**Background**

Small laboratories and reagent packers fill 10 mL injection vials by hand, one at a time. They need a benchtop liquid filling gantry that serves several vials at once from pumps they already own. The maker builds bench dosing equipment. Pumps, tubing, teach pendant and guard are supplied separately.

**Goals**

- Fill forty vials a load, four at a time. Vials are 22 mm in diameter and 50 mm tall, with a 12.6 mm mouth. Needles must enter the necks without touching glass.
- Working travel between needles and vials: 200 mm across, 200 mm front to rear, 100 mm vertical, at 400, 400 and 200 mm/s.
- Carry 5 kg of vials and fixtures, and 2 kg at the filling head.
- When power fails or the emergency stop is pressed, the filling head must not drop. Motion returns only after a deliberate reset.
- A full load spilt, 0.4 L, must not reach the electrics.
- The liquid path must flush clean, and each needle must come out singly.

**Constraints**

- Envelope with every axis at its worst position: 480 mm wide, 530 mm deep, 660 mm high, without plugs and tubes.
- At most 35 kg, for two people to lift.
- 230 V mains through a standard C14 inlet; pump tube of 3.2 mm bore; a contact signal to start the pumps; a nine-pin D-sub pendant.
- Plugs and fuses must be reachable with the machine on its feet.
- 300 machines a year, as a mid-priced product.
- Tooling money covers inexpensive dies that serve every machine, but no moulds or casting tools. Fitters assemble with hand tools.

## Design

**What has to move, and how far**

Four needles at the vials' own pitch fill a rack in ten dips. I set the pitch at 27.5 mm, so 22.5 mm pockets keep 5 mm between them. Four columns by ten rows would need 9 × 27.5 = 247.5 mm front to rear, more than the 200 mm stroke. Eight columns by five rows needs 110 mm each way, so that is the rack.

For the third direction I compare two layouts. A gantry travelling over a fixed rack moves about 13 kg, by estimate, and drags the cables of two axes with it. A travelling table moves about 2.4 kg plus 5 kg of payload and needs no cable. The table travels.

The crosswise axis could hang on one column. With the head at the far end of its travel, the arm is 271 mm long. Against a beam of the same section on two supports 343 mm apart, it sags (271³/3)/(343³/48) ≈ 8 times as much. I use two columns.

A separate electrics cabinet would take more of the bench and need a plug and socket for every motor and sensor lead. The electrics go under the deck, which makes spills my problem.

**Three drives from one set of parts**

At 400 mm/s a screw of 10 mm lead turns at 2,400 rev/min, where a stepper has little torque. A 20-tooth pulley on a 3 mm belt gives 60 mm a turn, so 400 rev/min, and 60/(200 × 32) = 0.009 mm a microstep. All three axes use it. Tensioner, idler spacer and belt anchor are common; the vertical belt is 10 mm wide and the others 15 mm.

The pitch radius is 9.55 mm. The motors hold 1.2 N m, or 125 N at the belt. I count on half of that at speed, about 60 N. With 8 N of friction:

- Table: 7.4 kg × 1 m/s² + 8 = 15 N. The low acceleration is for open vials.
- Crosswise: 6.6 kg × 3 m/s² + 8 = 28 N.
- Vertical: 33 N of weight + 7 N to accelerate at 2 m/s² + 8 N − 20 N from two springs = 28 N.

Rotors and pulleys add up to 1 N. With one spring and a 0.7 N m motor, 12 mm shorter, the vertical axis would need 39 N at the top, where a spring pulls least, against about 37 N. A stall while lifting, or a broken belt, lets the load fall, so this axis too has the 1.2 N m motor, and a second spring beside the first. At the bottom the two pull 50 N. The motor's hardest task is then to lower the slide without its 2 kg, 13 N, to the bottom, at 50 − 13 + 3 + 8 + 1 = 49 N against about 60 N.

A belt does not hold a load, so the vertical motor carries a spring-applied brake: 0.5 N m / 9.55 mm = 52 N against 33 N, even without the springs. Motor and brake are 56 + 25 = 81 mm long in a hood 82 mm deep, so this motor bolts straight to its housing. The other two sit on 6.35 mm mount plates.

Table and head each run on two 12 mm rails with four ball blocks. If all 65 N of the laden head acted at the needles, 138 mm in front of the crosswise rails, the rails 58 mm apart would see 65 × 138/58 = 155 N each. Two blocks share that, each rated 2.84 kN. The slide runs on one 15 mm rail with two blocks.

**Frame for 300 a year**

Milling long hollow members from solid wastes metal, and casting tools are ruled out. Extrusion dies are affordable, so nine 6063 profiles make the sides, columns, beam, table bed and cover, head housing and cover, and the two nose panels. Left and right members share a die. Rail pads and screw ports come with the section; rail seats are then milled.

The beam is 98 mm high. Sag under the head is well under 0.01 mm, but the weight hangs in front and twists it. It therefore has a closed rear cell, which also houses the motor and the belt tensioner, each behind a hatch. The two service windows near its ends cost some of that stiffness. Its ends are milled square and dowelled to the columns; each column takes six M6 screws and two dowels into the base side.

Carriages, table and tool plate are milled 6061. Hood, hatches, end caps and column caps are laser-cut 5052, and the floor tray and rear panel are zinc-plated steel. The rack is laser-cut acrylic, set on two coned pins.

**Keeping 0.4 L away from the mains**

The deck lies 6 mm below the base's rim and is sealed all round. Less the table bed, it holds (288 × 391 − 110 × 383) × 6 mm³ = 0.42 L. Two 9 mm pipes drain it through the base: at 4 mm depth, 0.6 × 127 mm² × 0.28 m/s ≈ 21 mL/s. They end 7.5 mm above the bench, so only a flat dish fits under them. The bed's kerbs stand 7 mm above the rim, and the cover's skirts drip outside them. The saddle reaches the table round the cover's edges, so the cover needs no slot under the needles.

**Needles**

Each needle is one 316 tube, 2 mm outside and 1.4 mm inside, running unbroken from the hose barb's mouth to the tip. Stem and shank are laser welded to it, so the liquid meets no joint inside. One M3 screw clamps each needle in the bar through an acetal sleeve.

At the bottom of the stroke the tips are 4 mm inside the necks and the tool plate is 7 mm above the vials. On the buffer that falls to 5 mm, less about 1 mm of squeeze. Longer needles would dive deeper, but I fill from the neck and keep the tips out of the liquid. Spare holes let plate and bar hang higher.

**Electrics and cables**

Inlet, filter, rocker switch and a 24 V, 8.8 A supply keep to the right of the base. Three drives at 1.5 A, brake, relays, controller and fan need about 5.2 A. Two force-guided relays in series feed the drives. The stop button drops them and the brake relay, and only the reset button picks them up. In the model the relay board is still bare; its relays, fuses and plugs must be added.

Leads for the crosswise and vertical axes rise inside the left column. Those for the head continue through a drag chain on the beam. Every axis runs open loop, with one optical home sensor and a rubber buffer at each end.

**Assembly and service**

Sides, cross members and deck come first, then the table drive. The left column goes on, then the beam with its finished drive, then the right column. The bed is clocked square to the beam's rails before it is tightened and covered. The head follows, then chain, leads and hatches. The tray is wired on the bench and screwed up from below; nose and rear panel close the base. Taking them off later gives access to plugs and fuses. The power supply's own screws are under the tray, so changing it means tipping the machine.

**Check against the brief**

- Forty vials, four at a time: met, ten dips.
- Needles clear of the glass: 5.3 mm radially, less 0.5 mm of rack and vial play, leaves 4.8 mm. Straightness and repeatability to be tested.
- Travel 200, 200 and 100 mm: met, with 2 mm more before each buffer.
- Speeds and payloads: the table and crosswise axes have ample force. The vertical axis has 11 N in hand at worst, to be tested. Lost steps go unnoticed until the next homing, and needles could then strike glass; encoders, or a home check between dips, must be added before release.
- No drop without power: holding is met, 52 N against 33 N; how far the slide sinks before the brake closes is to be tested. With a single spring, a broken vertical belt would let the laden slide fall onto its buffer, needles first. With two, at 0.3 N/mm, it drops from the top by 2 × (33 − 20)/0.3 = 87 mm without friction, and the needles start 96 mm above the vials. The 9 mm left assumes nominal springs, so their tolerance must be worked out. They pull an empty slide up with as much as 50 − 13 = 37 N, which the brake holds; if the belt breaks, that slide flies up onto the upper buffer with (35 − 13 − 8) N × 0.1 m = 1.4 J. The laden table's 0.6 J squeezes such a buffer by 3.1 mm, so 1.4 J takes nearly 5 mm, and the home flag meets its sensor after 3.5 mm. A stiffer upper buffer is needed, and is then to be tested.
- Deliberate reset: provided for in the relay circuit, to be tested once the board has its relays.
- Spill: met on volume on a level bench, 0.42 L against 0.4 L, with little spare. One side 1 mm higher costs 35 mL, and the drains must then carry off what no longer fits; seals and drains to be tested.
- Single needles: met, one screw each. Flushing: one smooth bore, to be tested.
- Width: 409 mm over the columns, plus 1.5 mm of plug heads on the left and a drag chain that swings about 24 mm past the right column, so about 435 mm of 480 mm. Met.
- Depth 474 mm of 530 mm over stop button and pump socket, height 593 mm of 660 mm: met.
- Mass: 30 kg estimated, of 35 kg, to be weighed.
- Mains and pendant connections: met, by a C14 inlet and a nine-way D-sub. The pump socket is drawn, but not the relay behind its contact, which must be added to the board.
- Pump tube: the 3.2 mm bore stretches over 4.5 mm barbs; grip to be tested.
- Plugs and fuses with the machine on its feet: provided for through the open front and rear; hand reach to the inner plugs to be tested.
- Tooling and hand assembly: nine dies, no moulds or castings; met, provided that the tray and rear panel with their pressed-in fasteners and the welded needles reach the fitters finished.
- Price: not costed; parts, dies and assembly must be quoted for 300 a year.

design.py (build123d, millimetres) builds the pieces and their assembly, and ends with product, the parts list, where each made piece names the folder of its shop programs. Its other words: bodies: what moves as one, the first standing still; joins: how the copies of a body hold; joints: a tree, each at 0 in the pose drawn; stops: copies that meet at the end of a range; loops: pins that close a linkage; couples: gears, screws, belts and cables; springs: their two ends; cables: drawn only; order: each copy with the way it comes from, and how far; show: about six seconds of the product at work; yearly: how many are made in a year; spec: the ratings, loads, sizes and flows of such a product; drives: what moves each axis; tools: tool points with their payload. Part 1 of 4:

FILE: design.py
"""Benchtop filling gantry: three belt-driven slides carry four needles over a rack of forty vials."""
import math
from dataclasses import dataclass, replace
from functools import cache

from build123d import *


# ------------------------------------------------------------------ stock and standards
SHIM, THIN, SHEET, STOUT = 0.91, 1.21, 1.52, 1.9  # sheet gauges; each is bent at a radius of its thickness
PLATE, THICK_PLATE = 6.35, 9.53
WALL = 3  # usual wall of the extrusions
LEAD_IN = 0.4  # chamfer at the mouth of a bore that fits
CAP, PAN, BUTTON, SUNK = "ISO4762", "ISO7045", "ISO7380", "ISO10642"
DRAIN_D, DRAIN_THREAD = 13.16, 10  # ISO 7-1 R1/4
PITCH = {3: 0.5, 4: 0.7, 5: 0.8, 6: 1, DRAIN_D: 1.337}
CLEARANCE = {3: 3.4, 4: 4.5, 5: 5.5, 6: 6.6}
COUNTERBORE = {3: 6.2, 4: 7.6, 5: 9.5}
HEADS = {(CAP, 3): (5.5, 3, 2.5), (CAP, 4): (7, 4, 3), (CAP, 5): (8.5, 5, 4), (CAP, 6): (10, 6, 5),  # across, high, key
         (PAN, 3): (5.6, 2.4, 3), (PAN, 4): (8, 3.1, 4.4), (BUTTON, 3): (5.7, 1.65, 2), (BUTTON, 4): (7.6, 2.2, 2.5),
         (SUNK, 3): (6.72, 1.86, 2), (SUNK, 4): (8.96, 2.48, 2.5), (SUNK, 5): (11.2, 3.1, 3)}
DOWEL_D, DOWEL_L, DOWEL_TIGHT, DOWEL_SLIP, DOWEL_FREE, DOWEL_OUT = 4, 10, 3.97, 4.03, 4.1, 4  # ISO 2338 pin, its two reamed holes and its drilled one, its free end
PORT_WALL = 2.3  # round a screw port
NUT_AF, NUT_H, PANEL_NUT_H = 7, 3.2, 3  # ISO 4032 M4; nuts of the panel parts
CLINCH_HOLE, CLINCH_SHANK, CLINCH_D, CLINCH_H = 4.2, 0.9, 6.3, 1.5  # self-clinching nuts and standoffs M3
STUD_L = 6  # of a pillar, a buffer or a spring post

# ------------------------------------------------------------------ base
BASE_HALF, BASE_L, BASE_H, FOOT_H, NOSE_D = 171.5, 400, 114, 20, 60
BASE_TOP, BASE_REAR = FOOT_H + BASE_H, NOSE_D + BASE_L
SIDE_W, SIDE_LEAN, SIDE_FLAT, SIDE_LINE = 27.5, 3.5, (22, 106), 32  # the outer face is flat between two heights and leans in beyond
SIDE_ROOM, SIDE_PAD, SIDE_REBATE = (9, 96), 10, 7.5  # hollow, pad for the lower column screws, rebate for the tray
T_SLOT_X, T_SLOT_MOUTH, T_SLOT_W, T_SLOT_LIP, T_SLOT_D = 15, 6.5, 10.5, 2, 6.5  # takes M6 square nuts of slot 6
SLOT_PLUG_L, WEEP_D = 4, 5  # the slots are plugged toward the nose, and drain through the rear panel
SIDE_PORT_X, SIDE_PORT_Z = 7, (65, 100)
LEDGE_W, LEDGE_T = 16, 7
DECK_TOP, DECK_GROOVE, DECK_PLAY = 128, 5, (0.15, 0.7)  # the deck lies on the cross members; play in the groove under and over it
# The deck is a sealed pan of 0.42 l, more than a rack holds. Two pipes lead spills through the base, past the electrics: 20 ml/s at 4 deep.
SEAL_W, FRONT_SEAL_T, REAR_SEAL_T = 6, 4.5, 6  # foam under the nose and under the rear lip, squeezed by a third and by a quarter
DRAIN_X, DRAIN_Y, DRAIN_L, DRAIN_BORE, DRAIN_SUNK, DRAIN_HOLE = 66, 389, 120, 9, 0.5, 16
DECK_FRONT, DECK_REAR, REAR_LIP, LIP_RELIEF = NOSE_D - 2 * SEAL_W, BASE_REAR - 0.5, 9, 2
CROSS_W, CROSS_H, CROSS_Y, CROSS_SCREW_PITCH = 31.75, 19.05, (150, 330), 16
INNER_HALF = BASE_HALF - SIDE_W
DECK_W = 2 * (INNER_HALF + DECK_GROOVE) - 1
CROSS_Z = DECK_TOP - PLATE - CROSS_H
NOSE_LOW, NOSE_KNEE, SLOPE_RUN, NOSE_R = 70, 94.5, 42.5, 4.5
SLOPE = math.degrees(math.atan2(BASE_TOP - NOSE_KNEE, SLOPE_RUN))
FRONT_Y, FRONT_LIP = 10, 18
LAP_Y, LAP_T, LAP_H, LAP_SCREW_X, LAP_SCREW_Z = 16, 5, 10, (-140, 0, 140), 76  # where the two front profiles are screwed together
NOSE_PORT, FRONT_PORT = (6, 85), (17.5, 25.5)
CORNER_W, CORNER_D, CORNER_Z, CORNER_SCREW_Z = 19.05, 15.875, (46, 130.5), (55, 111, 125)  # the blocks that take the end caps' screws
START_X, RESET_X, STOP_X, PURGE_X = (-37 + 49 * k for k in range(4))
BUTTON_HOLE, BEZEL_D, BEZEL_H, BUTTON_D, PURGE_D, BUTTON_TRAVEL = 19.2, 22, 2, 14.5, 11, 2.5
BUTTON_THREAD, BUTTON_DEEP, BUTTON_TAB_PITCH, TAB_L = (19, 16), 30, 4.75, 7
STOP_HOLE, COLLAR_D, COLLAR_H, MUSHROOM_D, MUSHROOM_Z, MUSHROOM_STEM, MUSHROOM_TRAVEL = 16.2, 20, 4, 30, (10, 23), 13, 4
STOP_THREAD, STOP_DEEP, STOP_TABS = (16, 9.5), 28, (8.8, 13.3)
ROCKER_X, ROCKER_Z, ROCKER_CUT, ROCKER_RIM, ROCKER_TILT = 105.5, 40.5, (28.7, 22), (31, 25, 2.2), 8
ROCKER_DEEP, ROCKER_TAB_L, ROCKER_TABS = 17, 9, [(x, y) for x in (0, 10) for y in (-5.5, 5.5)]
MAINS_TAB, RECEPTACLE, RECEPTACLE_L = (0.8, 6.3), (5, 9.5), 20  # IEC 61210 tab and its insulated receptacle, 8.7 clear of the tray
DSUB_X, DSUB_Z, DSUB_PITCH, DSUB_SHELL = -92, 44.5, 25, (16.4, 8)  # IEC 60807-3, shell E
DSUB_FLANGE, DSUB_OUT, DSUB_DEEP, JACK_L = (30.8, 12.5), 6, 6.4, 5
DSUB_POCKET, DSUB_WALL = (35, 16.5, 3), 1.2  # the jack screws end 6.2 from the flange, so a plug goes home at 6.35 to 7.1
FOOT_X, FOOT_Y, FOOT_D, FOOT_HOLE, FOOT_SINK, FOOT_SEAT, FOOT_WASHER = 151, (100, 430), (21, 25), 5.3, 11, 5.6, 12.6
TRAY_FLANGE, TRAY_FLANGE_END, TRAY_SCREW_Y = 10, ROCKER_X - 25, (72, 200, 330, 451)  # the front flange ends short of the rocker
VENT_AT, VENT_SLOT, VENT_PITCH, VENTS = (88, 100), (50, 4), 8, 11  # air inlet in the floor

# ------------------------------------------------------------------ columns and beam
COLUMN_W, COLUMN_D, COLUMN_Y, COLUMN_TOP = 33, 128, 315, 480
COLUMN_SEAT, COLUMN_WEBS, COLUMN_WEB_T = 5, (38, 86), 2.5  # the inner and front walls are thicker
COLUMN_GROOVES, GROOVE_W, GROOVE_D = (24, 114), 2.5, 1.2
COLUMN_SCREW_Y, COLUMN_SCREW_Z = [COLUMN_Y + COLUMN_D / 2 + k * 42.5 for k in (-1, 0, 1)], (47, 121)
COLUMN_PORTS = [(22, 8), (22, 122)]
COLUMN_DOWEL_IN, BEAM_DOWEL_PITCH = 9, 50  # two dowels set each column on its side, and two each end of the beam
BASE_PLUG, BEAM_PLUG, PLUG_DEEP = 12, 10, 9.5  # access holes over the screws
DUCT_D, DUCT_X, DUCT_Y, DUCT_Z = 25.2, -190, COLUMN_SCREW_Y[2], 82  # cable way from the base into the left column's rear cell
LINER, BASE_LINER_L, BEAM_LINER_L = (25, 22), 36, 7  # tubes that keep the cables off its edges
GROMMET, SENSOR_GROMMET = (25, 19), (10, 7)  # hole and bore; they pass a motor's plug (17.5 over its corners) and a sensor's (5.7)
BEAM_Z, BEAM_LOW, BEAM_WEB_Y, BEAM_LIP_Y, BEAM_LIP = 430, 382, 349.5, 324, 6
BEAM_PORT_Y, BEAM_PORT_IN = (366, 424), 7
BEAM_COVER_H, BEAM_COVER_SCREW = 80, (199.5, 15)

# ------------------------------------------------------------------ what the three axes share
# Each axis has its own frame: x along the travel, z from the back of its bed toward the carriage.
TRAVEL, Z_TRAVEL, OVERRUN = 200, 100, 2  # working strokes; the home sensor trips at one end, and the buffers lie beyond both
FLOOR, SEAT, PAD, PAD_W, RAIL_GAP = 4, 6, 7, 18, 58  # bed's floor, rail seat, pad that the seat is milled in
RAILS = {12: dict(high=8, pitch=25, top=13, gap=3, wide=27, long=34.7, steel=21.7, holes=(15, 20), deep=3.5, kN=2.84, grams=(0.65, 34)),  # miniature profile rails
         15: dict(high=10, pitch=40, top=16, gap=4, wide=32, long=42.1, steel=26.7, holes=(20, 25), deep=4, kN=4.61, grams=(1.06, 59))}
RAIL_SINK, SEAT_PLAY, SEAT_RUN_OUT = 4.5, 1, 4.5
MOTOR_S, MOTOR_HOLES, MOTOR_PILOT, MOTOR_FLANGE, MOTOR_REAR = 56.4, 47.14, 38.1, 5, 14  # NEMA 23
MOTOR_L, Z_MOTOR_L, SHAFT_D, SHAFT_L, SHAFT_FLAT, SHAFT_FLAT_L, MOTOR_PLUG = 56, 56, 8, 21, 0.5, 18, 6
PILOT_BORE = MOTOR_PILOT + 0.1
BRAKE_D, BRAKE_L = 46, 25  # on the Z motor; springs close it without power. Its 0.5 N m hold 52 N, and the laden slide weighs 33 N
MOUNT_L, MOUNT_W, MOUNT_HOLES, PULLEY_HOLE = 70, 58, (59, 26), 26
BELT_PITCH, TEETH, BELT_W, Z_BELT_W, BELT_MID = 3, 20, 15, 10, 14.5  # HTD 3M
BELT_BACK, BELT_LAND, TOOTH_R, TOOTH_ROOT, TOOTH_TIP, TOOTH_H = 0.8, 0.38, 1.15, 1.9, 0.9, 1.05
PITCH_R = TEETH * BELT_PITCH / (2 * math.pi)
FLANGE_D, FLANGE_T, FACE_PLAY, HUB_D = 23, 1.2, 1.3, 16
HUB, Z_HUB = (-2.3, 1.4), (2.1, 4.9)  # a pulley's end and its set screws
BEARING_D, BEARING_BORE, BEARING_W, BEARING_RING, BEARING_AT = 13, 5, 4, 7.6, (9.5, 15.5)  # 695
SPACER_D, SPACER_FOOT, SPACER_HOLE, RING_D = 10.5, 8.5, 5.1, 7.5  # a screw clamps spacer, rings and the bearings' inner rings to the tensioner
RING_T = BEARING_AT[1] - BEARING_AT[0] - BEARING_W
TENSIONER_X, TENSIONER_W, TENSIONER_SCREW = (-9, 16), 42, (9, 15.5)
TAKE_UP, LET_IN = 3, 11  # the tensioner's travel out and in; right in, the belt has the 21.2 to spare that pass both flanges
# A set screw in the tensioner pushes against a pin in the bed, 0.7 a turn, until each run of the belt carries 35 N.
TENSION_Y, TENSION_Z, TENSION_L, TENSION_THREAD, TENSION_TIP = -8, -4, 30, 12, TENSIONER_X[1] + LET_IN
TUNNEL_W, TUNNEL_TOP = 29, 28  # groove in a carriage for belt and pulleys
ANCHOR_L, ANCHOR_BACK, ANCHOR_LOW, ANCHOR_SCREW = 36, -4, 6.5, (6.5, 2)
ANCHOR_LEDGE, CLAMP_FACE = BELT_MID + BELT_W / 2 + 0.2, PITCH_R + BELT_BACK - 0.1  # the clamp squeezes the belt by 0.1
CLAMP_SCREW_X, CLAMP_SCREW_Z = (-13, 0, 13), 24.5
STOP_T, STOP_H, STOP_SCREW_Y = 12.7, 22.225, 33
BUFFER_D, BUFFER_L, BUFFER_PLATE, BUFFER_Y, BUFFER_Z = 10, 15, 1.5, -21, 24  # gives 3.1 to a laden table at full speed; flag and anchor have 3.5
SENSOR_Y, SENSOR_Z, SENSOR_PITCH, SENSOR_BASE, SENSOR_HOLE_Y = 14, 25, 20, 2.5, 12.5
SENSOR_PLUG, SENSOR_MOUTH = 4, (0, -8.5, 3)  # its keyed socket faces the bed
SENSOR_FORK, SENSOR_SLOT = (13, 6, 10.5), 5  # its beam lies 2 below the tips
FLAG_L, FLAG_W, FLAG_VANE, FLAG_HOLES = 21.5, 8, 8.5, (10, 17)

# ------------------------------------------------------------------ Y axis and table
Y_MID, TABLE_Y = 254, 160
Y_HALF, Y_HIGH, Y_SKIRT, Y_COVER_T = 59, 35, 24, 2
Y_BED_HALF, Y_KERB, Y_KERB_T = 55, 13, 2.5  # the skirts drip outside the kerbs, which stand 7 above the deck's rim
IDLER_WINDOW = (-29, 34)  # in the deck, before and behind the idler
Y_COVER_PORT, Y_PLATE_SCREW = (55, 31.3), (44, 14)
SADDLE_L, Y_BLOCK_PITCH, Y_RAIL_L, Y_MOTOR_X, Y_IDLER_X = 124, 88, 340, 145, -155
SADDLE_TOP, SADDLE_HALF, WING_IN, WING, RISER = 32, 50.5, 43.5, (14, 23), (60.5, 72)  # wings pass under the cover's skirts
Y_STOP_L, BED_SCREW_Y, BED_END_SCREW_X = 97, 48, 165
Y_STOP_X = (TRAVEL + SADDLE_L) / 2 + OVERRUN + BUFFER_L
Y_BED_L = 2 * (Y_STOP_X + STOP_T)
TABLE_W, TABLE_D, TABLE_TOP = 256, 175, 176
TABLE_SCREW_X, RISER_TOP, RISER_MID = 50, TABLE_TOP - THICK_PLATE - DECK_TOP, sum(RISER) / 2
VIAL_PITCH, VIAL_COLUMNS, VIAL_ROWS, VIAL_D, VIAL_H, POCKET_D = 27.5, 8, 5, 22, 50, 22.5
VIAL_SHOULDER, VIAL_NECK, VIAL_MOUTH, VIAL_LIP = 38.5, 16, 12.6, 19.7
RACK_Y, RACK_W, RACK_D, RACK_H, RACK_FLOOR, RACK_T, GRID_Z = 154, 222, 144, 34, 6, 3, 25
TAB_W, TAB_PITCH, RACK_PINS = 24, 80, [(-3 * VIAL_PITCH, -VIAL_PITCH / 2), (3 * VIAL_PITCH, VIAL_PITCH / 2)]
RACK_PLAY = 0.5  # of laser-cut acrylic on its tabs and pins
RACK_STOP, RACK_STOP_Y, RACK_STOP_PITCH = (11, 32, 10), 204, 18
REAR_STOP_X, RACK_GAP = -70, RACK_PLAY / 2  # against both stops the rack lies over its pins
PIN_D, PIN_TIGHT, PIN_LAND, PIN_H, PIN_TIP = 6, 5.97, 2, 7, 1.5  # their cones draw it in from 2.5 off

# ------------------------------------------------------------------ X axis
HEAD_X = -79
CARRIAGE_L, X_BLOCK_PITCH, X_RAIL_L, X_MOTOR_X, X_IDLER_X, X_STOP_L = 83, 48, 295, 135, -135, 82
CARRIAGE_HALF, CARRIAGE_TOP, RIB, RIB_ROOT, RIB_SCREW_X = 42.5, 33, (41, 50), 26.5, (30, -35)  # ribs pass over and under the cover
X_STOP_X = (TRAVEL + CARRIAGE_L) / 2 + OVERRUN + BUFFER_L
BEAM_BACK = BEAM_WEB_Y - COLUMN_Y - COLUMN_D
HATCH_X, HATCH_WINDOW, HATCH_SIZE, HATCH_HOLES = 126, (76, 64), (86, 84), (72, 74)  # in the beam's back, for motor, tensioner and cables

# ------------------------------------------------------------------ head
HEAD_BACK, HEAD_Z, HEAD_L, HEAD_HALF, HEAD_D, HEAD_END = 303, 428, 276, 48, 53, 8
HEAD_GROOVES, HEAD_PORTS = (10, 21, 33), [(43.5, 6), (43.5, 46.5)]
COVER_HALF, COVER_EDGE, COVER_LAND, COVER_SHOULDER, COVER_CROWN = 39, 60, 62, 63.5, 67.5
COVER_T, COVER_HOLLOW, COVER_SCREW_Y = 2, (22, 65), 26
HOOD_D, HOOD_LOW = 82, 485 - HEAD_Z
HOOD_POST, HOOD_GROMMET = (HOOD_LOW + 12, 34), (120, 28)
HOOD_VENT_X, HOOD_VENTS = 32, 6  # slots in the rear wall, for the heat of motor and brake
GUIDE_HALF, GUIDE_H, GUIDE_SPAN, GUIDE_REAR_SCREW = 38, 19, (-19.5, 50.5), -9
Z_RAIL_Y, Z_RAIL_X, Z_RAIL_L, Z_BELT_Y, Z_MOTOR_X, Z_IDLER_X = 19.5, -15, 220, -14.5, 102, -108
Z_PADS = ((5, 31), (-44, -34))  # for the rail and the motor's screws
SLIDE_AT = 9  # above the middle of its travel; on the lower buffer, which gives 1.1 at full speed, the tool plate is 5 over the vials
Z_CARRIAGE_L, Z_CARRIAGE_HALF, Z_CARRIAGE_TOP = HEAD_L - Z_TRAVEL - 2 * (OVERRUN + BUFFER_L), 39, 31.5
CHEEK_X, CHEEK_L, CHEEK_INNER, CHEEK_OUTER, CHEEK_SCREW_PITCH = 22.5, 60, (27, 39), (40.5, 53), 40
Z_BLOCK_X, Z_BUFFER_Y, Z_SENSOR_Y, Z_SENSOR_Z = (-48, 19.5), -33.5, 24, 27
# Each of the two springs pulls 10 N at the top and 25 N at the bottom. They take the slide's weight off the motor; without power the brake holds it.
SPRING_Y, SPRING_Z, SPRING_LOW, SPRING_D, SPRING_WIRE, SPRING_FREE = (18, -4), 40, -65, 14, 1.2, 105
POST_D, POST_TANG, POST_HOLE, POST_EYE = 6, 3, 2.5, SPRING_Z - Z_CARRIAGE_TOP
TOOL_W, TOOL_H, TOOL_T, TOOL_R, TOOL_Y, TOOL_LOW = 107, 191, 9.5, 5, 224, 298
TOOL_SCREW_X, TOOL_SCREW_PITCH, TOOL_ROWS = 46.5, 35, 4  # the plate can hang at three heights, the upper two for taller bottles
TOOL_TAP_LOW, TOOL_TAP_PITCH, TOOL_TAPS = 16, 20, 5  # and so can the needle bar
TOOL_BACK = HEAD_BACK - TOOL_Y - TOOL_T
BAR_W, BAR_H, BAR_D, BAR_BACK_H, BAR_BACK_T = 98, 17, 30, 52, 7
NEEDLES, NEEDLE_OUT, NEEDLE_D, NEEDLE_WALL, NEEDLE_L = 4, 19, 2, 0.3, 108  # one smooth bore from the barb's mouth to the tip
SLEEVE_BORE, SLEEVE_D, SLEEVE_FLANGE, SLEEVE_FLANGE_H, SLEEVE_HOLE, SLEEVE_CROSS_HOLE = 6.35, 6.25, 7.5, 2.5, 4.6, 3.2
STEM_D, STEM_L, STEM_BODY, STEM_NOSE, STEM_TAPER = 7, 50, 37, 5, 3
STEM_SOCKET, STEM_BORE, STEM_STEP = 2.05, 2.6, 29  # the barb fits the needle, and below it the stem is drilled clear
SHANK_D, SHANK_L = 4.5, 19  # inside the sleeve; it spares the thin needle the clamp screw and the pull of the tube
BARB_ROOT, BARB_D, BARB_L, BARBS = 3.8, 4.5, 4, 3  # for pump tube of 3.2 bore

# ------------------------------------------------------------------ drag chain, 15 x 20 inside, R28
CHAIN_Y, CHAIN_START, LINK_PITCH, LINK_H, LINK_W, LINK_ROOM, LINK_PIN, LINK_BAR_GAP = 405.5, -70, 25, 19, 28, (20, 15), 6, 5
LINK_ANGLES, LINK_SWING = (0, 0, 0, 0, 0, 1, 5, 34, 87, 137, 173, 173, 173, 174, 176, 180), 55
CHAIN_END_L, CHAIN_END_FLOOR, CHAIN_END_SCREWS = 30, 2.5, (15, 24)
TONGUE_L, TONGUE_W, TONGUE_Z, TIE_W, TIE_T, TIE_HEAD = 8, 12, (-4.5, -2.3), 2.5, 1, (4.7, 3.6, 5)  # the cables are tied to a tongue at each end
BRACKET_L, BRACKET_SCREW_PITCH, BEAM_GROMMET_X = 32, 18, -125

# ------------------------------------------------------------------ electrics in the base
TRAY_TOP = FOOT_H + SHEET
SUPPLY_XY, SUPPLY_SIZE, SUPPLY_HOLES, SUPPLY_TERMINALS, SUPPLY_PITCH, SUPPLY_STEP = (80, 270), (215, 115, 30), (150, 50), 9, 9.5, 17
FILTER_XY, FILTER_SIZE, FILTER_PITCH, FILTER_TAB = (90, 418), (44, 32, 24), 44, (8, 16)
DRIVER_X, DRIVER_Y, DRIVER_SIZE, DRIVER_PITCH = -112, (192, 292, 392), (56, 96, 33), 89
DRIVER_PLUGS = {"step": (20, -23, 6), "supply": (20, 3, 2), "motor": (20, 25, 4)}  # x, y, poles
CONTROLLER_XY, CONTROLLER_SIZE, CONTROLLER_HOLES = (-52, 100), (164, 76, 26), (156, 56)
CONTROLLER_PLUGS = {"Y step": (-62, 30, 4), "X step": (-40, 30, 4), "Z step": (-18, 30, 4), "board": (56, 30, 7), "X home": (-66, -30, 3), "Z home": (-50, -30, 3),
                    "pendant": (-28, -30, 5), "start": (-6, -30, 2), "Y home": (14, -30, 3), "stop": (48, -30, 2), "purge": (64, -30, 4)}
UNIT_LEDGE, PLUG_H = 12, 11
BOARD_XY, BOARD_SIZE, BOARD_HOLE, STANDOFF_L = (-30, 238), (80, 180, 1.6), 3.2, 12
BOARD_POSTS = [(x, y) for x in (-35, 35) for y in (-85, 0, 85)]
BOARD_PLUGS = {"supply": (30, -66), "Y drive": (-31, -23), "X drive": (-31, 23), "Z drive": (-31, 47), "controller": (11, -82),
               "reset": (-23, -82), "stop": (-12, -82), "fan": (-8, 82), "brake": (-22, 82), "pump": (12, 82)}
REAR_Z, INLET_X, EARTH_X, PUMP_X, FAN_X = 86, 100, 56, -112, -50
INLET_CUT, INLET_PITCH, INLET_DEEP, INLET_PINS = (27.5, 32), 40, 24, [(-7, 3), (7, 3), (0, 7)]  # IEC 60320 C14
PUMP_HOLE, PUMP_THREAD, PUMP_DEEP = 16.2, (16, 11.5), 7.5  # GX16
FAN_S, FAN_T, FAN_PITCH, FAN_BORE, FAN_FLANGE, FAN_HUB, FAN_STRUT, FAN_BLADES, FAN_Z = 60, 25, 50, 57, 4, 31, 3, 7, 75
GRILLE_RADII, GRILLE_SLOT = (14, 20, 26), 4
EARTH_STUD_L, LUG_T, LUG_L, LUG_BARREL, LUG_RING, WASHER_T = 12, 0.75, 17, 3.3, (8, 4.3), 0.5
TRAY_EARTH_XY, FRAME_EARTH_X, NOSE_EARTH_X, EARTH_GRIP = (5, 440), 70, 85, WASHER_T + LUG_T
CLIP_D, CLIP_W, CLIP_T, CLIP_HOLE_X, CLIP_END, MAINS_CLIP_X, SENSOR_CLIP_X = 6, 10, 1.2, 11, 16, 105, -100

# ------------------------------------------------------------------ places
UP, DOWN, RIGHT, LEFT, REAR, FRONT = (0, 0, 1), (0, 0, -1), (1, 0, 0), (-1, 0, 0), (0, 1, 0), (0, -1, 0)
BOTH = (1, -1)
HALF_TURN = Rot(0, 0, 180)


def spot(x, y, z, way=UP, along=None):
    """A place whose z points the given way."""
    return Plane((x, y, z), x_dir=along, z_dir=way).location


def corners(dx, dy, z, way=UP):
    return [spot(i * dx / 2, j * dy / 2, z, way) for i in BOTH for j in BOTH]


SIDE_AT = [Pos(s * BASE_HALF, NOSE_D, FOOT_H) for s in BOTH]
COLUMN_AT = [Pos(s * BASE_HALF, COLUMN_Y, FOOT_H) for s in BOTH]
COLUMN_CAP_AT = [at for z in (COLUMN_TOP, FOOT_H - SHEET) for at in (Pos(BASE_HALF, COLUMN_Y, z), Pos(-BASE_HALF, COLUMN_Y, z + SHEET) * Rot(0, 180, 0))]
CROSS_AT = [Pos(0, y, CROSS_Z) for y in CROSS_Y]
CORNER_AT = [Pos(s * BASE_HALF, NOSE_D, CORNER_Z[0]) for s in BOTH]
DECK_AT = Pos(0, (DECK_FRONT + DECK_REAR) / 2, DECK_TOP - PLATE)
SEAL_AT = [Pos(0, y, DECK_TOP) for y in (NOSE_D - SEAL_W / 2, BASE_REAR - (REAR_LIP + SHEET) / 2)]
DRAIN_AT = [Pos(s * DRAIN_X, DRAIN_Y, DECK_TOP - DRAIN_SUNK) for s in BOTH]
SLOT_PLUG_AT = [Pos(s * (BASE_HALF - T_SLOT_X), NOSE_D, BASE_TOP) for s in BOTH]
NOSE_AT, FRONT_AT = Pos(0, 0, NOSE_LOW), Pos(0, FRONT_Y, FOOT_H)
END_CAP_AT = [spot(x, 0, FOOT_H, RIGHT, REAR) for x in (BASE_HALF, -BASE_HALF - SHEET)]
SLOPE_AT = Pos(0, SLOPE_RUN / 2, (NOSE_KNEE + BASE_TOP) / 2) * Rot(SLOPE, 0, 0)
BUTTON_AT = [SLOPE_AT * Pos(x, 0, 0) for x in (START_X, RESET_X, PURGE_X)]
STOP_BUTTON_AT = SLOPE_AT * Pos(STOP_X, 0, 0)
ROCKER_AT, DSUB_AT = spot(ROCKER_X, FRONT_Y, ROCKER_Z, FRONT, LEFT), spot(DSUB_X, FRONT_Y, DSUB_Z, FRONT, RIGHT)
RECEPTACLE_AT = [ROCKER_AT * Pos(x, y, -ROCKER_DEEP) for x, y in ROCKER_TABS]
ROCKER_PIVOT, BEHIND_PANEL = ROCKER_AT * Pos(0, 0, ROCKER_RIM[2] / 2), Pos(0, 0, -WALL - PANEL_NUT_H)
FOOT_AT, PLUG_OUT = [Pos(s * FOOT_X, y, FOOT_H) for s in BOTH for y in FOOT_Y], Pos(0, 0, COLUMN_W - COLUMN_SEAT)
TRAY_AT, REAR_AT = Pos(0, NOSE_D, FOOT_H), spot(0, BASE_REAR, FOOT_H, REAR, LEFT)
INLET_AT, PUMP_AT = spot(INLET_X, BASE_REAR + SHEET, REAR_Z, REAR, LEFT), spot(PUMP_X, BASE_REAR, REAR_Z, REAR, LEFT)
EARTH_AT, FAN_AT = spot(EARTH_X, BASE_REAR, REAR_Z, FRONT, RIGHT), spot(FAN_X, BASE_REAR, FAN_Z, FRONT, RIGHT)
TRAY_EARTH_AT, NOSE_EARTH_AT = Pos(*TRAY_EARTH_XY, TRAY_TOP), spot(NOSE_EARTH_X, LAP_Y + WALL, LAP_SCREW_Z, REAR, LEFT)
FRAME_EARTH_AT = [at * spot(FRAME_EARTH_X, 0, 0, DOWN, way) for at, way in zip(CROSS_AT, (FRONT, REAR))]
EARTH_POINTS = [EARTH_AT * Rot(0, 0, 90), TRAY_EARTH_AT, *FRAME_EARTH_AT, NOSE_EARTH_AT]  # bare metal, a toothed washer and a lug
LUG_AT = [at * Pos(0, 0, WASHER_T) for at in EARTH_POINTS] + [EARTH_AT * Pos(0, 0, EARTH_GRIP + NUT_H + k * LUG_T) * Rot(0, 0, turn) for k, turn in enumerate((180, 270, 120))]
CLIP_AT = [at * spot(x, 0, 0, DOWN, RIGHT) for x in (MAINS_CLIP_X, SENSOR_CLIP_X) for at in CROSS_AT]
BASE_LINER_AT, BEAM_LINER_AT = (spot(-BASE_HALF - BEAM_LINER_L, DUCT_Y, z, RIGHT) for z in (DUCT_Z, BEAM_Z))
SUPPLY_AT, FILTER_AT = Pos(*SUPPLY_XY, TRAY_TOP) * Rot(0, 0, -90), Pos(*FILTER_XY, TRAY_TOP)
CONTROLLER_AT, BOARD_AT = Pos(*CONTROLLER_XY, TRAY_TOP), Pos(*BOARD_XY, FOOT_H + STANDOFF_L)
DRIVER_AT = [Pos(DRIVER_X, y, TRAY_TOP) for y in DRIVER_Y]
BEAM_COVER_AT = spot(0, COLUMN_Y, BEAM_Z, FRONT, RIGHT)

Y_AT = spot(0, Y_MID, DECK_TOP, UP, REAR)
X_AT = spot(0, BEAM_WEB_Y, BEAM_Z, FRONT, RIGHT)
Z_AT = spot(HEAD_X, HEAD_BACK, HEAD_Z, FRONT, UP)


@dataclass(frozen=True)
class Drive:
    """One belt axis. Rails (x, y, length), motor, idler and carriage are placed along the bed."""
    name: str
    number: int
    fixed: str
    moving: str
    bed: Location
    size: int
    rails: list
    blocks: tuple
    motor_x: float
    idler_x: float
    carriage_x: float
    belt_y: float = 0
    belt_w: float = BELT_W
    hub: tuple = HUB
    mount: float = PLATE  # between bed and motor

    @property
    def motor(self):
        return self.bed * Pos(self.motor_x, self.belt_y, 0)

    @property
    def idler(self):
        return self.bed * Pos(self.idler_x, self.belt_y, 0)

    @property
    def carriage(self):
        return self.bed * Pos(self.carriage_x, 0, 0)

    @property
    def anchor(self):
        return self.carriage * Pos(0, self.belt_y, 0)

    @property
    def flange(self):
        """The motor's flange; its plug points to -y."""
        return self.motor * Pos(0, 0, -self.mount) * Rot(0, 0, 180 if self.belt_y else -90)

    @property
    def first_tooth(self):
        """How far the first belt tooth lies past the drive pulley."""
        return (self.motor_x - self.carriage_x - BELT_PITCH / 2) % BELT_PITCH

    @property
    def mesh(self):
        return Rot(0, 0, math.degrees(self.first_tooth / PITCH_R))

    @property
    def shaft(self):
        return self.motor * self.mesh * Pos(0, 0, -self.mount)

    @property
    def tension_pin(self):
        """Flush with the inside of the bed, pointing out of its back."""
        return self.idler * spot(TENSION_TIP + DOWEL_D / 2, TENSION_Y, FLOOR, DOWN)

    @property
    def belt_length(self):
        return 2 * (self.motor_x - self.idler_x) + TEETH * BELT_PITCH

    def shared(self, piece):
        """This axis's copy of a piece that all three have."""
        return f"{piece}-{self.number}"

    def sized(self, piece):
        """The same of a piece that Z has in a version of its own."""
        return f"Z {piece.lower()}-1" if self.name == "Z" else self.shared(piece)

    @property
    def rail_places(self):
        return [self.bed * Pos(x, y, SEAT) for x, y, _ in self.rails]

    @property
    def block_places(self):
        return [self.carriage * Pos(x, y, SEAT) for _, y, _ in self.rails for x in self.blocks]


Y = Drive("Y", 1, "frame", "table", Y_AT, 12, [(0, s * RAIL_GAP / 2, Y_RAIL_L) for s in BOTH], (Y_BLOCK_PITCH / 2, -Y_BLOCK_PITCH / 2), Y_MOTOR_X, Y_IDLER_X, TABLE_Y - Y_MID)
X = Drive("X", 2, "frame", "head", X_AT, 12, [(0, s * RAIL_GAP / 2, X_RAIL_L) for s in BOTH], (X_BLOCK_PITCH / 2, -X_BLOCK_PITCH / 2), X_MOTOR_X, X_IDLER_X, HEAD_X)
Z = Drive("Z", 3, "head", "slide", Z_AT, 15, [(Z_RAIL_X, Z_RAIL_Y, Z_RAIL_L)], Z_BLOCK_X[::-1], Z_MOTOR_X, Z_IDLER_X, SLIDE_AT, Z_BELT_Y, Z_BELT_W, Z_HUB, mount=0)
DRIVES = (Y, X, Z)

Y_STOP_AT = [Y_AT * turn * Pos(-Y_STOP_X, 0, 0) for turn in (Pos(), HALF_TURN)]  # the home end first
X_STOP_AT = [X_AT * turn * Pos(-X_STOP_X, 0, 0) for turn in (Pos(), HALF_TURN)]
HATCH_AT = [X_AT * Pos(s * HATCH_X, 0, BEAM_BACK - SHEET) for s in BOTH]
Y_PLATE_AT = [stop * spot(-STOP_T, 0, 0, LEFT, FRONT) for stop in Y_STOP_AT]
TOP_PLATE_AT, BOTTOM_CAP_AT = Z_AT * spot(HEAD_L / 2, 0, 0, RIGHT, REAR), Z_AT * spot(-HEAD_L / 2 - HEAD_END, 0, 0, RIGHT, REAR)
GUIDE_AT, HOOD_AT = TOP_PLATE_AT * Pos(0, 0, HEAD_END), Z_AT * Pos(HOOD_LOW, 0, -HOOD_D - SHEET)
BUFFER_AT = [stop * spot(0, BUFFER_Y, BUFFER_Z, RIGHT) for stop in Y_STOP_AT + X_STOP_AT] + [Z_AT * spot(-s * HEAD_L / 2, Z_BUFFER_Y, Z_SENSOR_Z, (s, 0, 0)) for s in BOTH]
SENSOR_AT = [stop[0] * spot(0, SENSOR_Y, SENSOR_Z, RIGHT, REAR) for stop in (Y_STOP_AT, X_STOP_AT)] + [Z_AT * spot(HEAD_L / 2, Z_SENSOR_Y, Z_SENSOR_Z, LEFT, FRONT)]
SENSOR_HOLE_AT = [stop[0] * Pos(SENSOR_GROMMET[1] / 2, SENSOR_HOLE_Y, FLOOR) for stop in (Y_STOP_AT, X_STOP_AT)] + [Z_AT * Pos(HEAD_L / 2 - 7.5, Z_SENSOR_Y, PAD)]
FLAG_AT = [Y.carriage * spot(-SADDLE_L / 2, SENSOR_Y, SENSOR_Z, LEFT, REAR), X.carriage * spot(-CARRIAGE_L / 2, SENSOR_Y, SENSOR_Z, LEFT, REAR),
           Z.carriage * spot(Z_CARRIAGE_L / 2, Z_SENSOR_Y, Z_SENSOR_Z, RIGHT, FRONT)]
ANCHOR_GROOVES = [Pos(0, PITCH_R - BELT_LAND, 0) * at for at in GridLocations(BELT_PITCH, 0, ANCHOR_L // BELT_PITCH, 1)]
BEARING_PLACES = [axis.idler * Pos(0, 0, z) for axis in DRIVES for z in BEARING_AT]
TENSION_AT = spot(TENSION_TIP - TENSION_L, TENSION_Y, TENSION_Z, LEFT)
CHEEK_AT = [Z.carriage * Pos(CHEEK_X, 0, 0) * turn for turn in (Pos(), HALF_TURN)]
POST_AT = [*[Z_AT * spot(HEAD_L / 2, y, SPRING_Z, LEFT, REAR) for y in SPRING_Y], *[Z.carriage * spot(SPRING_LOW, y, Z_CARRIAGE_TOP, UP, REAR) for y in SPRING_Y]]
SPRING_TOP, SPRING_FOOT = ([(post * Pos(0, 0, POST_EYE)).position for post in posts] for posts in (POST_AT[:2], POST_AT[2:]))
TABLE_AT, RACK_AT = Pos(0, TABLE_Y, TABLE_TOP - THICK_PLATE), Pos(0, RACK_Y, TABLE_TOP)
RACK_SIDE_AT = [RACK_AT * spot(x, 0, 0, RIGHT, REAR) for x in (RACK_W / 2, -RACK_W / 2 - RACK_T)]
RACK_STOP_AT = [Pos(RACK_W / 2 + RACK_T + RACK_GAP + RACK_STOP[0] / 2, RACK_STOP_Y, TABLE_TOP), RACK_AT * spot(REAR_STOP_X, RACK_D / 2 + RACK_GAP + RACK_STOP[0] / 2, 0, UP, REAR)]
RACK_PIN_AT = [RACK_AT * Pos(x, y, 0) for x, y in RACK_PINS]
POCKETS = list(GridLocations(VIAL_PITCH, VIAL_PITCH, VIAL_COLUMNS, VIAL_ROWS))
TOOL_AT = Pos(HEAD_X, TOOL_Y, TOOL_LOW)
BAR_AT = TOOL_AT * Pos(0, 0, TOOL_TAP_LOW + TOOL_TAP_PITCH)
NEEDLE_X = [(k - (NEEDLES - 1) / 2) * VIAL_PITCH for k in range(NEEDLES)]
SLEEVE_AT = [BAR_AT * Pos(x, -NEEDLE_OUT, BAR_H / 2) for x in NEEDLE_X]
STEM_AT = [sleeve * Pos(0, 0, SLEEVE_FLANGE_H) for sleeve in SLEEVE_AT]
NEEDLE_AT = [stem * Pos(0, 0, STEM_L - NEEDLE_L) for stem in STEM_AT]

# Dowels stand at the joint face and point out of the piece that they are pressed into.
TABLE_DOWELS = [Y.carriage * spot(0, s * RISER_MID, RISER_TOP) for s in BOTH]
HEAD_DOWELS = [spot(HEAD_X, HEAD_BACK, BEAM_Z + s * sum(RIB) / 2, FRONT) for s in BOTH]
COLUMN_DOWELS = [[spot(s * BASE_HALF, COLUMN_Y + y, z, (s, 0, 0)) for y, z in zip((COLUMN_DOWEL_IN, COLUMN_D - COLUMN_DOWEL_IN), COLUMN_SCREW_Z)] for s in BOTH]
BEAM_DOWELS = [X_AT * spot(s * BASE_HALF, k * BEAM_DOWEL_PITCH / 2, PAD / 2, (s, 0, 0)) for s in BOTH for k in BOTH]
SEATED = {"Saddle-1": TABLE_DOWELS, "X carriage-1": HEAD_DOWELS, "Right side-1": COLUMN_DOWELS[0], "Left side-1": COLUMN_DOWELS[1], "Beam-1": BEAM_DOWELS}
DOWELS = [*[(host, at * Pos(0, 0, DOWEL_OUT - DOWEL_L)) for host, places in SEATED.items() for at in places],
          *[(bed, axis.tension_pin) for bed, axis in zip(("Y bed-1", "Beam-1", "Z housing-1"), DRIVES)]]


def grubs(hub):
    """A pulley's set screws, M3 x 4; the second bears on the flat."""
    return [spot(SHAFT_D / 2 + 4, 0, hub[1], RIGHT), spot(0, SHAFT_D / 2 - SHAFT_FLAT + 4, hub[1], REAR)]


def chain_pins(angles):
    pins = [Vector(CHAIN_START, CHAIN_Y, COLUMN_TOP + LINK_H / 2)]
    for angle in angles:
        pins.append(pins[-1] + Vector(LINK_PITCH, 0, 0).rotate(Axis.Y, -angle))
    return pins


CHAIN_PINS = chain_pins(LINK_ANGLES)
CHAIN_AT, CHAIN_END_AT = Pos(CHAIN_PINS[0]), Pos(CHAIN_PINS[-1])
LINK_AT = [Pos(pin) * Rot(0, -angle, 0) for pin, angle in zip(CHAIN_PINS, LINK_ANGLES)]
LINKS = [f"chain link {k + 1}" for k in range(len(LINK_AT))]
BRACKET_AT = Pos(CHAIN_PINS[-1].X - sum(CHAIN_END_SCREWS) / 2, HEAD_BACK + HOOD_D + SHEET, CHAIN_PINS[-1].Z - LINK_H / 2 - STOUT)
HEAD_TOP = HEAD_Z + HEAD_L / 2 + HEAD_END
BEAM_GROMMET_AT, HOOD_GROMMET_AT = Pos(BEAM_GROMMET_X, CHAIN_Y, COLUMN_TOP), Z_AT * spot(*HOOD_GROMMET, -HOOD_D - SHEET, DOWN)


# ------------------------------------------------------------------ screws
@dataclass(frozen=True)
class Screws:
    """Like screws. A place lies under a head (on top of a countersunk one) and points out of it; grip is what the screw passes before its thread."""
    kind: str
    d: int
    length: float
    grip: float
    places: list

    def at(self, *frames):
        return replace(self, places=[frame * place for frame in frames for place in self.places])

    def within(self, frame):
        """The same screws in the frame of a piece."""
        return self.at(frame.inverse())

    def half(self, k):
        """The first or the second half of them."""
        count = len(self.places) // 2
        return replace(self, places=self.places[k * count:(k + 1) * count])


def rail_holes(size, length):
    pitch = RAILS[size]["pitch"]
    return list(GridLocations(pitch, 0, int((length - 10) // pitch) + 1, 1).local_locations)


def rail_screws(drive):
    under = RAILS[drive.size]["high"] - RAIL_SINK
    return Screws(CAP, 3, under + 4.5, under, [hole * Pos(0, 0, under) for hole in rail_holes(drive.size, drive.rails[0][2])]).at(*drive.rail_places)


def block_screws(drive):
    length, grip = (12, 9) if drive.size == 12 else (8, 5)
    return Screws(CAP, 3, length, grip, corners(*RAILS[drive.size]["holes"], RAILS[drive.size]["top"] + grip)).at(*drive.block_places)


CROSS_SCREWS = Screws(CAP, 5, 20, 13.5, corners(2 * INNER_HALF - LEDGE_W, CROSS_SCREW_PITCH, 13.5)).at(*CROSS_AT)
BED_SCREWS = Screws(CAP, 5, 20, FLOOR + PLATE, [spot(s * BED_SCREW_Y, y, DECK_TOP + FLOOR) for y in CROSS_Y for s in BOTH])
BED_END_SCREWS = Screws(CAP, 5, 10, FLOOR, corners(2 * BED_END_SCREW_X, 2 * BED_SCREW_Y, FLOOR)).at(Y_AT)
COLUMN_SCREWS = Screws(CAP, 6, 16, COLUMN_SEAT, [spot(s * (BASE_HALF + COLUMN_SEAT), y, z, (s, 0, 0)) for s in BOTH for y in COLUMN_SCREW_Y for z in COLUMN_SCREW_Z])
BEAM_SCREWS = Screws(CAP, 5, 16, COLUMN_SEAT, [spot(s * (BASE_HALF + COLUMN_SEAT), y, z, (s, 0, 0)) for s in BOTH for y in BEAM_PORT_Y for z in (BEAM_LOW + BEAM_PORT_IN, COLUMN_TOP - BEAM_PORT_IN)])
COLUMN_CAP_SCREWS = Screws(PAN, 3, 8, SHEET, [spot(s * (BASE_HALF + x), COLUMN_Y + y, z, way) for z, way in ((COLUMN_TOP + SHEET, UP), (FOOT_H - SHEET, DOWN)) for s in BOTH for x, y in COLUMN_PORTS])
BEAM_COVER_SCREWS = Screws(PAN, 3, 8, STOUT, corners(2 * BEAM_COVER_SCREW[0], 2 * BEAM_COVER_SCREW[1], STOUT)).at(BEAM_COVER_AT)
HATCH_SCREWS = Screws(PAN, 3, 5, SHEET, corners(*HATCH_HOLES, 0, DOWN))
CORNER_SCREWS = Screws(CAP, 4, 25, CORNER_D, [spot(s * (BASE_HALF - SIDE_PORT_X), NOSE_D - CORNER_D, z, FRONT) for s in BOTH for z in SIDE_PORT_Z])
REAR_SCREWS = Screws(PAN, 4, 10, SHEET, [spot(s * (BASE_HALF - SIDE_PORT_X), BASE_REAR + SHEET, z, REAR) for s in BOTH for z in SIDE_PORT_Z])
END_CAP_SCREWS = Screws(BUTTON, 3, 8, SHEET, [spot(s * (BASE_HALF + SHEET), y, z, (s, 0, 0)) for s in BOTH for y, z in (NOSE_PORT, FRONT_PORT, *[(NOSE_D - CORNER_D / 2, z) for z in CORNER_SCREW_Z])])
LAP_SCREWS = Screws(CAP, 4, 8, WALL, [spot(x, LAP_Y + WALL, LAP_SCREW_Z, REAR) for x in LAP_SCREW_X])
TRAY_SCREWS = Screws(PAN, 4, 8, SHEET, [spot(s * FOOT_X, y, FOOT_H, DOWN) for s in BOTH for y in TRAY_SCREW_Y])
FOOT_SCREWS = Screws(CAP, 5, 16, FOOT_SEAT + SHEET, [spot(s * FOOT_X, y, FOOT_H - FOOT_SEAT, DOWN) for s in BOTH for y in FOOT_Y])
SUPPLY_SCREWS = Screws(PAN, 4, 5, SHEET, corners(*SUPPLY_HOLES, -SHEET, DOWN)).at(SUPPLY_AT)
EAR = 2  # fixing ears of the cased units
UNIT_SCREWS = Screws(PAN, 3, 5, EAR, [at * spot(0, s * pitch / 2, EAR) for at, pitch in [(FILTER_AT, FILTER_PITCH), *[(at, DRIVER_PITCH) for at in DRIVER_AT]] for s in BOTH]
                     + [CONTROLLER_AT * place for place in corners(*CONTROLLER_HOLES, EAR)])
BOARD_SCREWS = Screws(PAN, 3, 6, BOARD_SIZE[2], [Pos(x, y, BOARD_SIZE[2]) for x, y in BOARD_POSTS]).at(BOARD_AT)
STANDOFF_AT = [BOARD_AT * Pos(x, y, -STANDOFF_L) for x, y in BOARD_POSTS]
INLET_SCREWS = Screws(SUNK, 3, 6, 3, [INLET_AT * spot(s * INLET_PITCH / 2, 0, 3) for s in BOTH])
TRAY_NUT_AT, INLET_NUT_AT = ([at * spot(0, 0, -screws.grip - SHEET, DOWN) for at in screws.places] for screws in (UNIT_SCREWS, INLET_SCREWS))
FAN_SCREWS = Screws(PAN, 4, 10, SHEET, corners(FAN_PITCH, FAN_PITCH, -SHEET, DOWN)).at(FAN_AT)
NUT_AT = [FAN_AT * place for place in corners(FAN_PITCH, FAN_PITCH, FAN_FLANGE)] + [LUG_AT[k] * Pos(0, 0, LUG_T) for k in (0, -1, 1)]
FRAME_EARTH_SCREWS = Screws(CAP, 4, 8, EARTH_GRIP, [Pos(0, 0, EARTH_GRIP)]).at(*FRAME_EARTH_AT)
NOSE_EARTH_SCREWS = Screws(CAP, 4, 10, EARTH_GRIP + WALL, [Pos(0, 0, EARTH_GRIP)]).at(NOSE_EARTH_AT)
CLIP_SCREWS = Screws(PAN, 4, 8, 2 * CLIP_T, [Pos(CLIP_HOLE_X, 0, 2 * CLIP_T)]).at(*CLIP_AT)

# These are given about the motor, idler, anchor, sensor, flag and stop block of any axis.
# They are set with medium threadlocker, as are the set screws and the screws of rails, blocks, head and cheeks.
MOTOR_SCREWS = Screws(CAP, 5, 10, MOTOR_FLANGE, corners(MOTOR_HOLES, MOTOR_HOLES, -PLATE - MOTOR_FLANGE, DOWN))
Z_MOTOR_SCREWS = Screws(CAP, 4, 12, MOTOR_FLANGE, corners(MOTOR_HOLES, MOTOR_HOLES, -MOTOR_FLANGE, DOWN))
MOUNT_SCREWS = Screws(SUNK, 4, 10, FLOOR, corners(*MOUNT_HOLES, FLOOR))
TENSIONER_SCREWS = Screws(BUTTON, 4, 12, FLOOR, [spot(TENSIONER_SCREW[0], s * TENSIONER_SCREW[1], FLOOR) for s in BOTH])
IDLER_GRIP = BEARING_AT[1] + BEARING_W + RING_T
IDLER_SCREWS = Screws(CAP, 5, 30, IDLER_GRIP, [Pos(0, 0, IDLER_GRIP)])
CLAMP_SCREWS = Screws(BUTTON, 3, 8, STOUT, [spot(x, CLAMP_FACE + STOUT, CLAMP_SCREW_Z, REAR) for x in CLAMP_SCREW_X])
SENSOR_SCREWS = Screws(PAN, 3, 8, SENSOR_BASE, [spot(s * SENSOR_PITCH / 2, 0, SENSOR_BASE) for s in BOTH])
FLAG_SCREWS = Screws(PAN, 3, 5, SHIM, [spot(x, 0, SHIM) for x in FLAG_HOLES])
STOP_SCREWS = Screws(CAP, 4, 20, 14, [spot(-STOP_T / 2, s * STOP_SCREW_Y, PAD + 14) for s in BOTH])
STUDS = Screws("stud", 4, STUD_L, 0, [Pos()])  # of a buffer or a spring post


def anchor_screws(top):
    return Screws(SUNK, 4, 12, top - TUNNEL_TOP, [spot(s * ANCHOR_SCREW[0], ANCHOR_SCREW[1], top) for s in BOTH])


Y_PLATE_SCREWS = Screws(PAN, 3, 8, STOUT, [spot(s * x, y, STOUT) for x, y in (Y_COVER_PORT, Y_PLATE_SCREW) for s in BOTH]).at(*Y_PLATE_AT)
TABLE_SCREWS = Screws(SUNK, 5, 20, THICK_PLATE, corners(2 * TABLE_SCREW_X, 2 * RISER_MID, RISER_TOP + THICK_PLATE)).at(Y.carriage)
RACK_STOP_SCREWS = Screws(BUTTON, 3, 16, RACK_STOP[2], [spot(0, s * RACK_STOP_PITCH / 2, RACK_STOP[2]) for s in BOTH]).at(*RACK_STOP_AT)
HEAD_SCREWS = Screws(CAP, 4, 12, FLOOR, [spot(HEAD_X + x, HEAD_BACK - FLOOR, BEAM_Z + s * sum(RIB) / 2, FRONT) for x in RIB_SCREW_X for s in BOTH])
CHEEK_SCREWS = Screws(CAP, 4, 30, 22, [spot(s * CHEEK_SCREW_PITCH / 2, sum(CHEEK_INNER) / 2, Z_CARRIAGE_TOP + 22) for s in BOTH]).at(*CHEEK_AT)

TOOL_HOLES = Screws(CAP, 5, 12, 4, [spot(CHEEK_X + (0.5 - k) * TOOL_SCREW_PITCH, s * TOOL_SCREW_X, TOOL_BACK + 4) for k in range(TOOL_ROWS) for s in BOTH]).at(Z.carriage)
TOOL_SCREWS = TOOL_HOLES.half(0)
BAR_SCREWS = Screws(CAP, 4, 10, 2.8, [spot(0, -2.8, s * TOOL_TAP_PITCH, FRONT) for s in BOTH]).at(BAR_AT)
NEEDLE_SCREWS = Screws(CAP, 3, 10, 0, [spot(x, -NEEDLE_OUT - SHANK_D / 2 - 10, 0, FRONT) for x in NEEDLE_X]).at(BAR_AT)  # their tips bear on the shanks
BOTTOM_SCREWS = Screws(SUNK, 3, 16, HEAD_END, [spot(s * x, y, 0, DOWN) for x, y in HEAD_PORTS for s in BOTH]).at(BOTTOM_CAP_AT)
TOP_SCREWS = Screws(SUNK, 3, 16, HEAD_END, [spot(s * HEAD_PORTS[0][0], HEAD_PORTS[0][1], HEAD_END) for s in BOTH]).at(TOP_PLATE_AT)
GUIDE_FRONT_SCREWS = Screws(PAN, 3, 16, HEAD_END + THIN, [spot(s * HEAD_PORTS[1][0], HEAD_PORTS[1][1], THIN) for s in BOTH]).at(GUIDE_AT)
GUIDE_REAR_SCREWS = Screws(PAN, 3, 8, THIN, [spot(s * HEAD_PORTS[1][0], GUIDE_REAR_SCREW, THIN) for s in BOTH]).at(GUIDE_AT)
COVER_SCREWS = Screws(PAN, 3, 8, 3, corners(HEAD_L + HEAD_END, 2 * COVER_SCREW_Y, COVER_LAND + 3)).at(Z_AT)
HOOD_POST_AT = Z_AT * spot(*HOOD_POST, 0, DOWN)
HOOD_SCREWS = Screws(PAN, 3, 6, SHEET, [spot(x, HOOD_POST[1], -HOOD_D - SHEET, DOWN) for x in (HOOD_POST[0], (HEAD_L + HEAD_END) / 2)]).at(Z_AT)
BRACKET_SCREWS = Screws(PAN, 3, 10, STOUT + SHEET, [spot(s * BRACKET_SCREW_PITCH / 2, STOUT, HEAD_TOP - HEAD_END / 2 - BRACKET_AT.position.Z, REAR) for s in BOTH]).at(BRACKET_AT)
CHAIN_SCREWS = Screws(SUNK, 3, 6, CHAIN_END_FLOOR, [spot(-x, 0, CHAIN_END_FLOOR - LINK_H / 2) for x in CHAIN_END_SCREWS])
MOVING_END_SCREWS = replace(CHAIN_SCREWS, length=10, grip=CHAIN_END_FLOOR + STOUT).at(CHAIN_END_AT)
LOCK_NUT_AT = [at * spot(0, 0, -MOVING_END_SCREWS.grip, DOWN, REAR) for at in MOVING_END_SCREWS.places]


# ------------------------------------------------------------------ features
def block(x, y, z, mode=Mode.ADD):
    """A box between two values on each axis; one number is a width about the middle."""
    spans = [v if isinstance(v, tuple) else (-v / 2, v / 2) for v in (x, y, z)]
    with Locations(tuple((a + b) / 2 for a, b in spans)):
        Box(*(abs(b - a) for a, b in spans), mode=mode)


def strip(x, y, mode=Mode.ADD):
    """The same in a sketch."""
    spans = [v if isinstance(v, tuple) else (-v / 2, v / 2) for v in (x, y)]
    with Locations(tuple((a + b) / 2 for a, b in spans)):
        Rectangle(*(abs(b - a) for a, b in spans), mode=mode)


def rod(d, z0, z1, mode=Mode.ADD):
    with Locations((0, 0, (z0 + z1) / 2)):
        Cylinder(d / 2, abs(z1 - z0), mode=mode)


def bore(places, d, z0, z1):
    with Locations(*places):
        rod(d, z0, z1, Mode.SUBTRACT)


def funnel(places, wide, narrow, z, deep):
    """A countersink, a lead-in or a drill's point, from z down."""
    with Locations(*places), Locations((0, 0, z - deep / 2)):
        Cone(narrow / 2, wide / 2, deep, mode=Mode.SUBTRACT)


def lead_in(places, d, z=0):
    funnel(places, d + 2 * LEAD_IN, d, z, LEAD_IN)


def blind(places, d, z0, z1):
    bore(places, d, z0, z1)
    funnel(places, d, 0, z1, 0.3 * d)


def clear(screws, sink=0):
    """Clearance holes, countersunk for such heads, or counterbored up through sink."""
    bore(screws.places, CLEARANCE[screws.d], 0, -screws.grip)
    if screws.kind == SUNK:
        head = HEADS[SUNK, screws.d][0]
        funnel(screws.places, head, CLEARANCE[screws.d], 0, (head - CLEARANCE[screws.d]) / 2)
    if sink:
        bore(screws.places, COUNTERBORE[screws.d], 0, sink)


def tap(screws, through=0):
    """Threads through a wall of that thickness; or blind, 2 pitches past the tip and drilled 3 more."""
    pitch = PITCH[screws.d]
    end = -screws.grip - through if through else -screws.length - 2 * pitch
    bore(screws.places, screws.d, -screws.grip, end)
    if not through:
        blind(screws.places, screws.d - pitch, end, end - 3 * pitch)


def tap_ports(screws):
    tap(screws, screws.length - screws.grip + 3 * PITCH[screws.d])


def dowel_seats(places, frame):
    places = [frame.inverse() * place for place in places]
    blind(places, DOWEL_TIGHT, 0, DOWEL_OUT - DOWEL_L - 1)
    lead_in(places, DOWEL_TIGHT)


def dowel_holes(places, frame, d, through):
    places = [frame.inverse() * place * Rot(180, 0, 0) for place in places]
    bore(places, d, 0, -through)
    lead_in(places, d)


def port(x, y, d, opening):
    """An extruded screw port at the tap's core size, open toward that angle."""
    core = d - PITCH[d]
    with Locations(Location((x, y), opening)):
        Circle(core / 2 + PORT_WALL)
        Circle(core / 2, mode=Mode.SUBTRACT)
        reach = core / 2 + PORT_WALL
        Polygon((0, 0), (reach, -0.58 * reach), (reach, 0.58 * reach), align=None, mode=Mode.SUBTRACT)


def folded(points, t):
    """The section of a sheet whose middle runs through these corners."""
    with BuildSketch() as section:
        with BuildLine():
            FilletPolyline(*points, radius=1.5 * t)
        trace(line_width=t)
    return section.sketch


def drive_cuts(drive):
    """In a bed: rail seats, the holes for the motor or its mount, and the tensioner's slots and pin. The first rail lies against its seat's side."""
    with BuildSketch() as seats:
        for k, (x, y, length) in enumerate(drive.rails):
            with Locations((x, y + (0 if k else SEAT_PLAY / 2))):
                RectangleRounded(length + 2 * SEAT_RUN_OUT, drive.size + SEAT_PLAY, SEAT_RUN_OUT)
    extrude(Pos(0, 0, SEAT) * seats.sketch, PAD - SEAT, mode=Mode.SUBTRACT)
    tap(rail_screws(drive).within(drive.bed), SEAT)
    motor = Pos(drive.motor_x, drive.belt_y, 0)
    if drive.mount:
        bore([motor], PULLEY_HOLE, 0, FLOOR)
        clear(MOUNT_SCREWS.at(motor))
    else:
        bore([motor], PILOT_BORE, 0, FLOOR)  # NEMA 23 pilot
        lead_in([motor * spot(0, 0, 0, DOWN)], PILOT_BORE)
        tap(Z_MOTOR_SCREWS.at(motor), PAD)
    dowel_holes([drive.tension_pin], drive.bed, DOWEL_TIGHT, FLOOR)
    with BuildSketch() as slots:
        with Locations((drive.idler_x + (LET_IN - TAKE_UP) / 2, drive.belt_y)):
            SlotCenterToCenter(LET_IN + TAKE_UP, SPACER_D + 0.5)
            with Locations(*[(TENSIONER_SCREW[0], s * TENSIONER_SCREW[1]) for s in BOTH]):
                SlotCenterToCenter(LET_IN + TAKE_UP, CLEARANCE[4])
    extrude(slots.sketch, FLOOR, mode=Mode.SUBTRACT)


def carriage_cuts(drive, length, top, flag):
    """In a carriage: the belt's tunnel and the holes for blocks, anchor and flag."""
    block(length, (drive.belt_y - TUNNEL_W / 2, drive.belt_y + TUNNEL_W / 2), (0, TUNNEL_TOP), Mode.SUBTRACT)
    clear(block_screws(drive).within(drive.carriage), sink=20)
    clear(anchor_screws(top).at(Pos(0, drive.belt_y, 0)))
    tap(FLAG_SCREWS.at(flag).within(drive.carriage))


def t_slot(mode=Mode.ADD):
    """The section of a side's slot, below its mouth."""
    strip(T_SLOT_MOUTH, (-T_SLOT_LIP, 0), mode)
    strip(T_SLOT_W, (-T_SLOT_D, -T_SLOT_LIP), mode)


def mirrored(part, ducts=()):
    """The left-hand piece, with its cable ways."""
    with BuildPart() as other:
        add(part)
        mirror(about=Plane.YZ, mode=Mode.REPLACE)
        if ducts:
            bore(ducts, DUCT_D, 0, BASE_LINER_L)
    return other.part
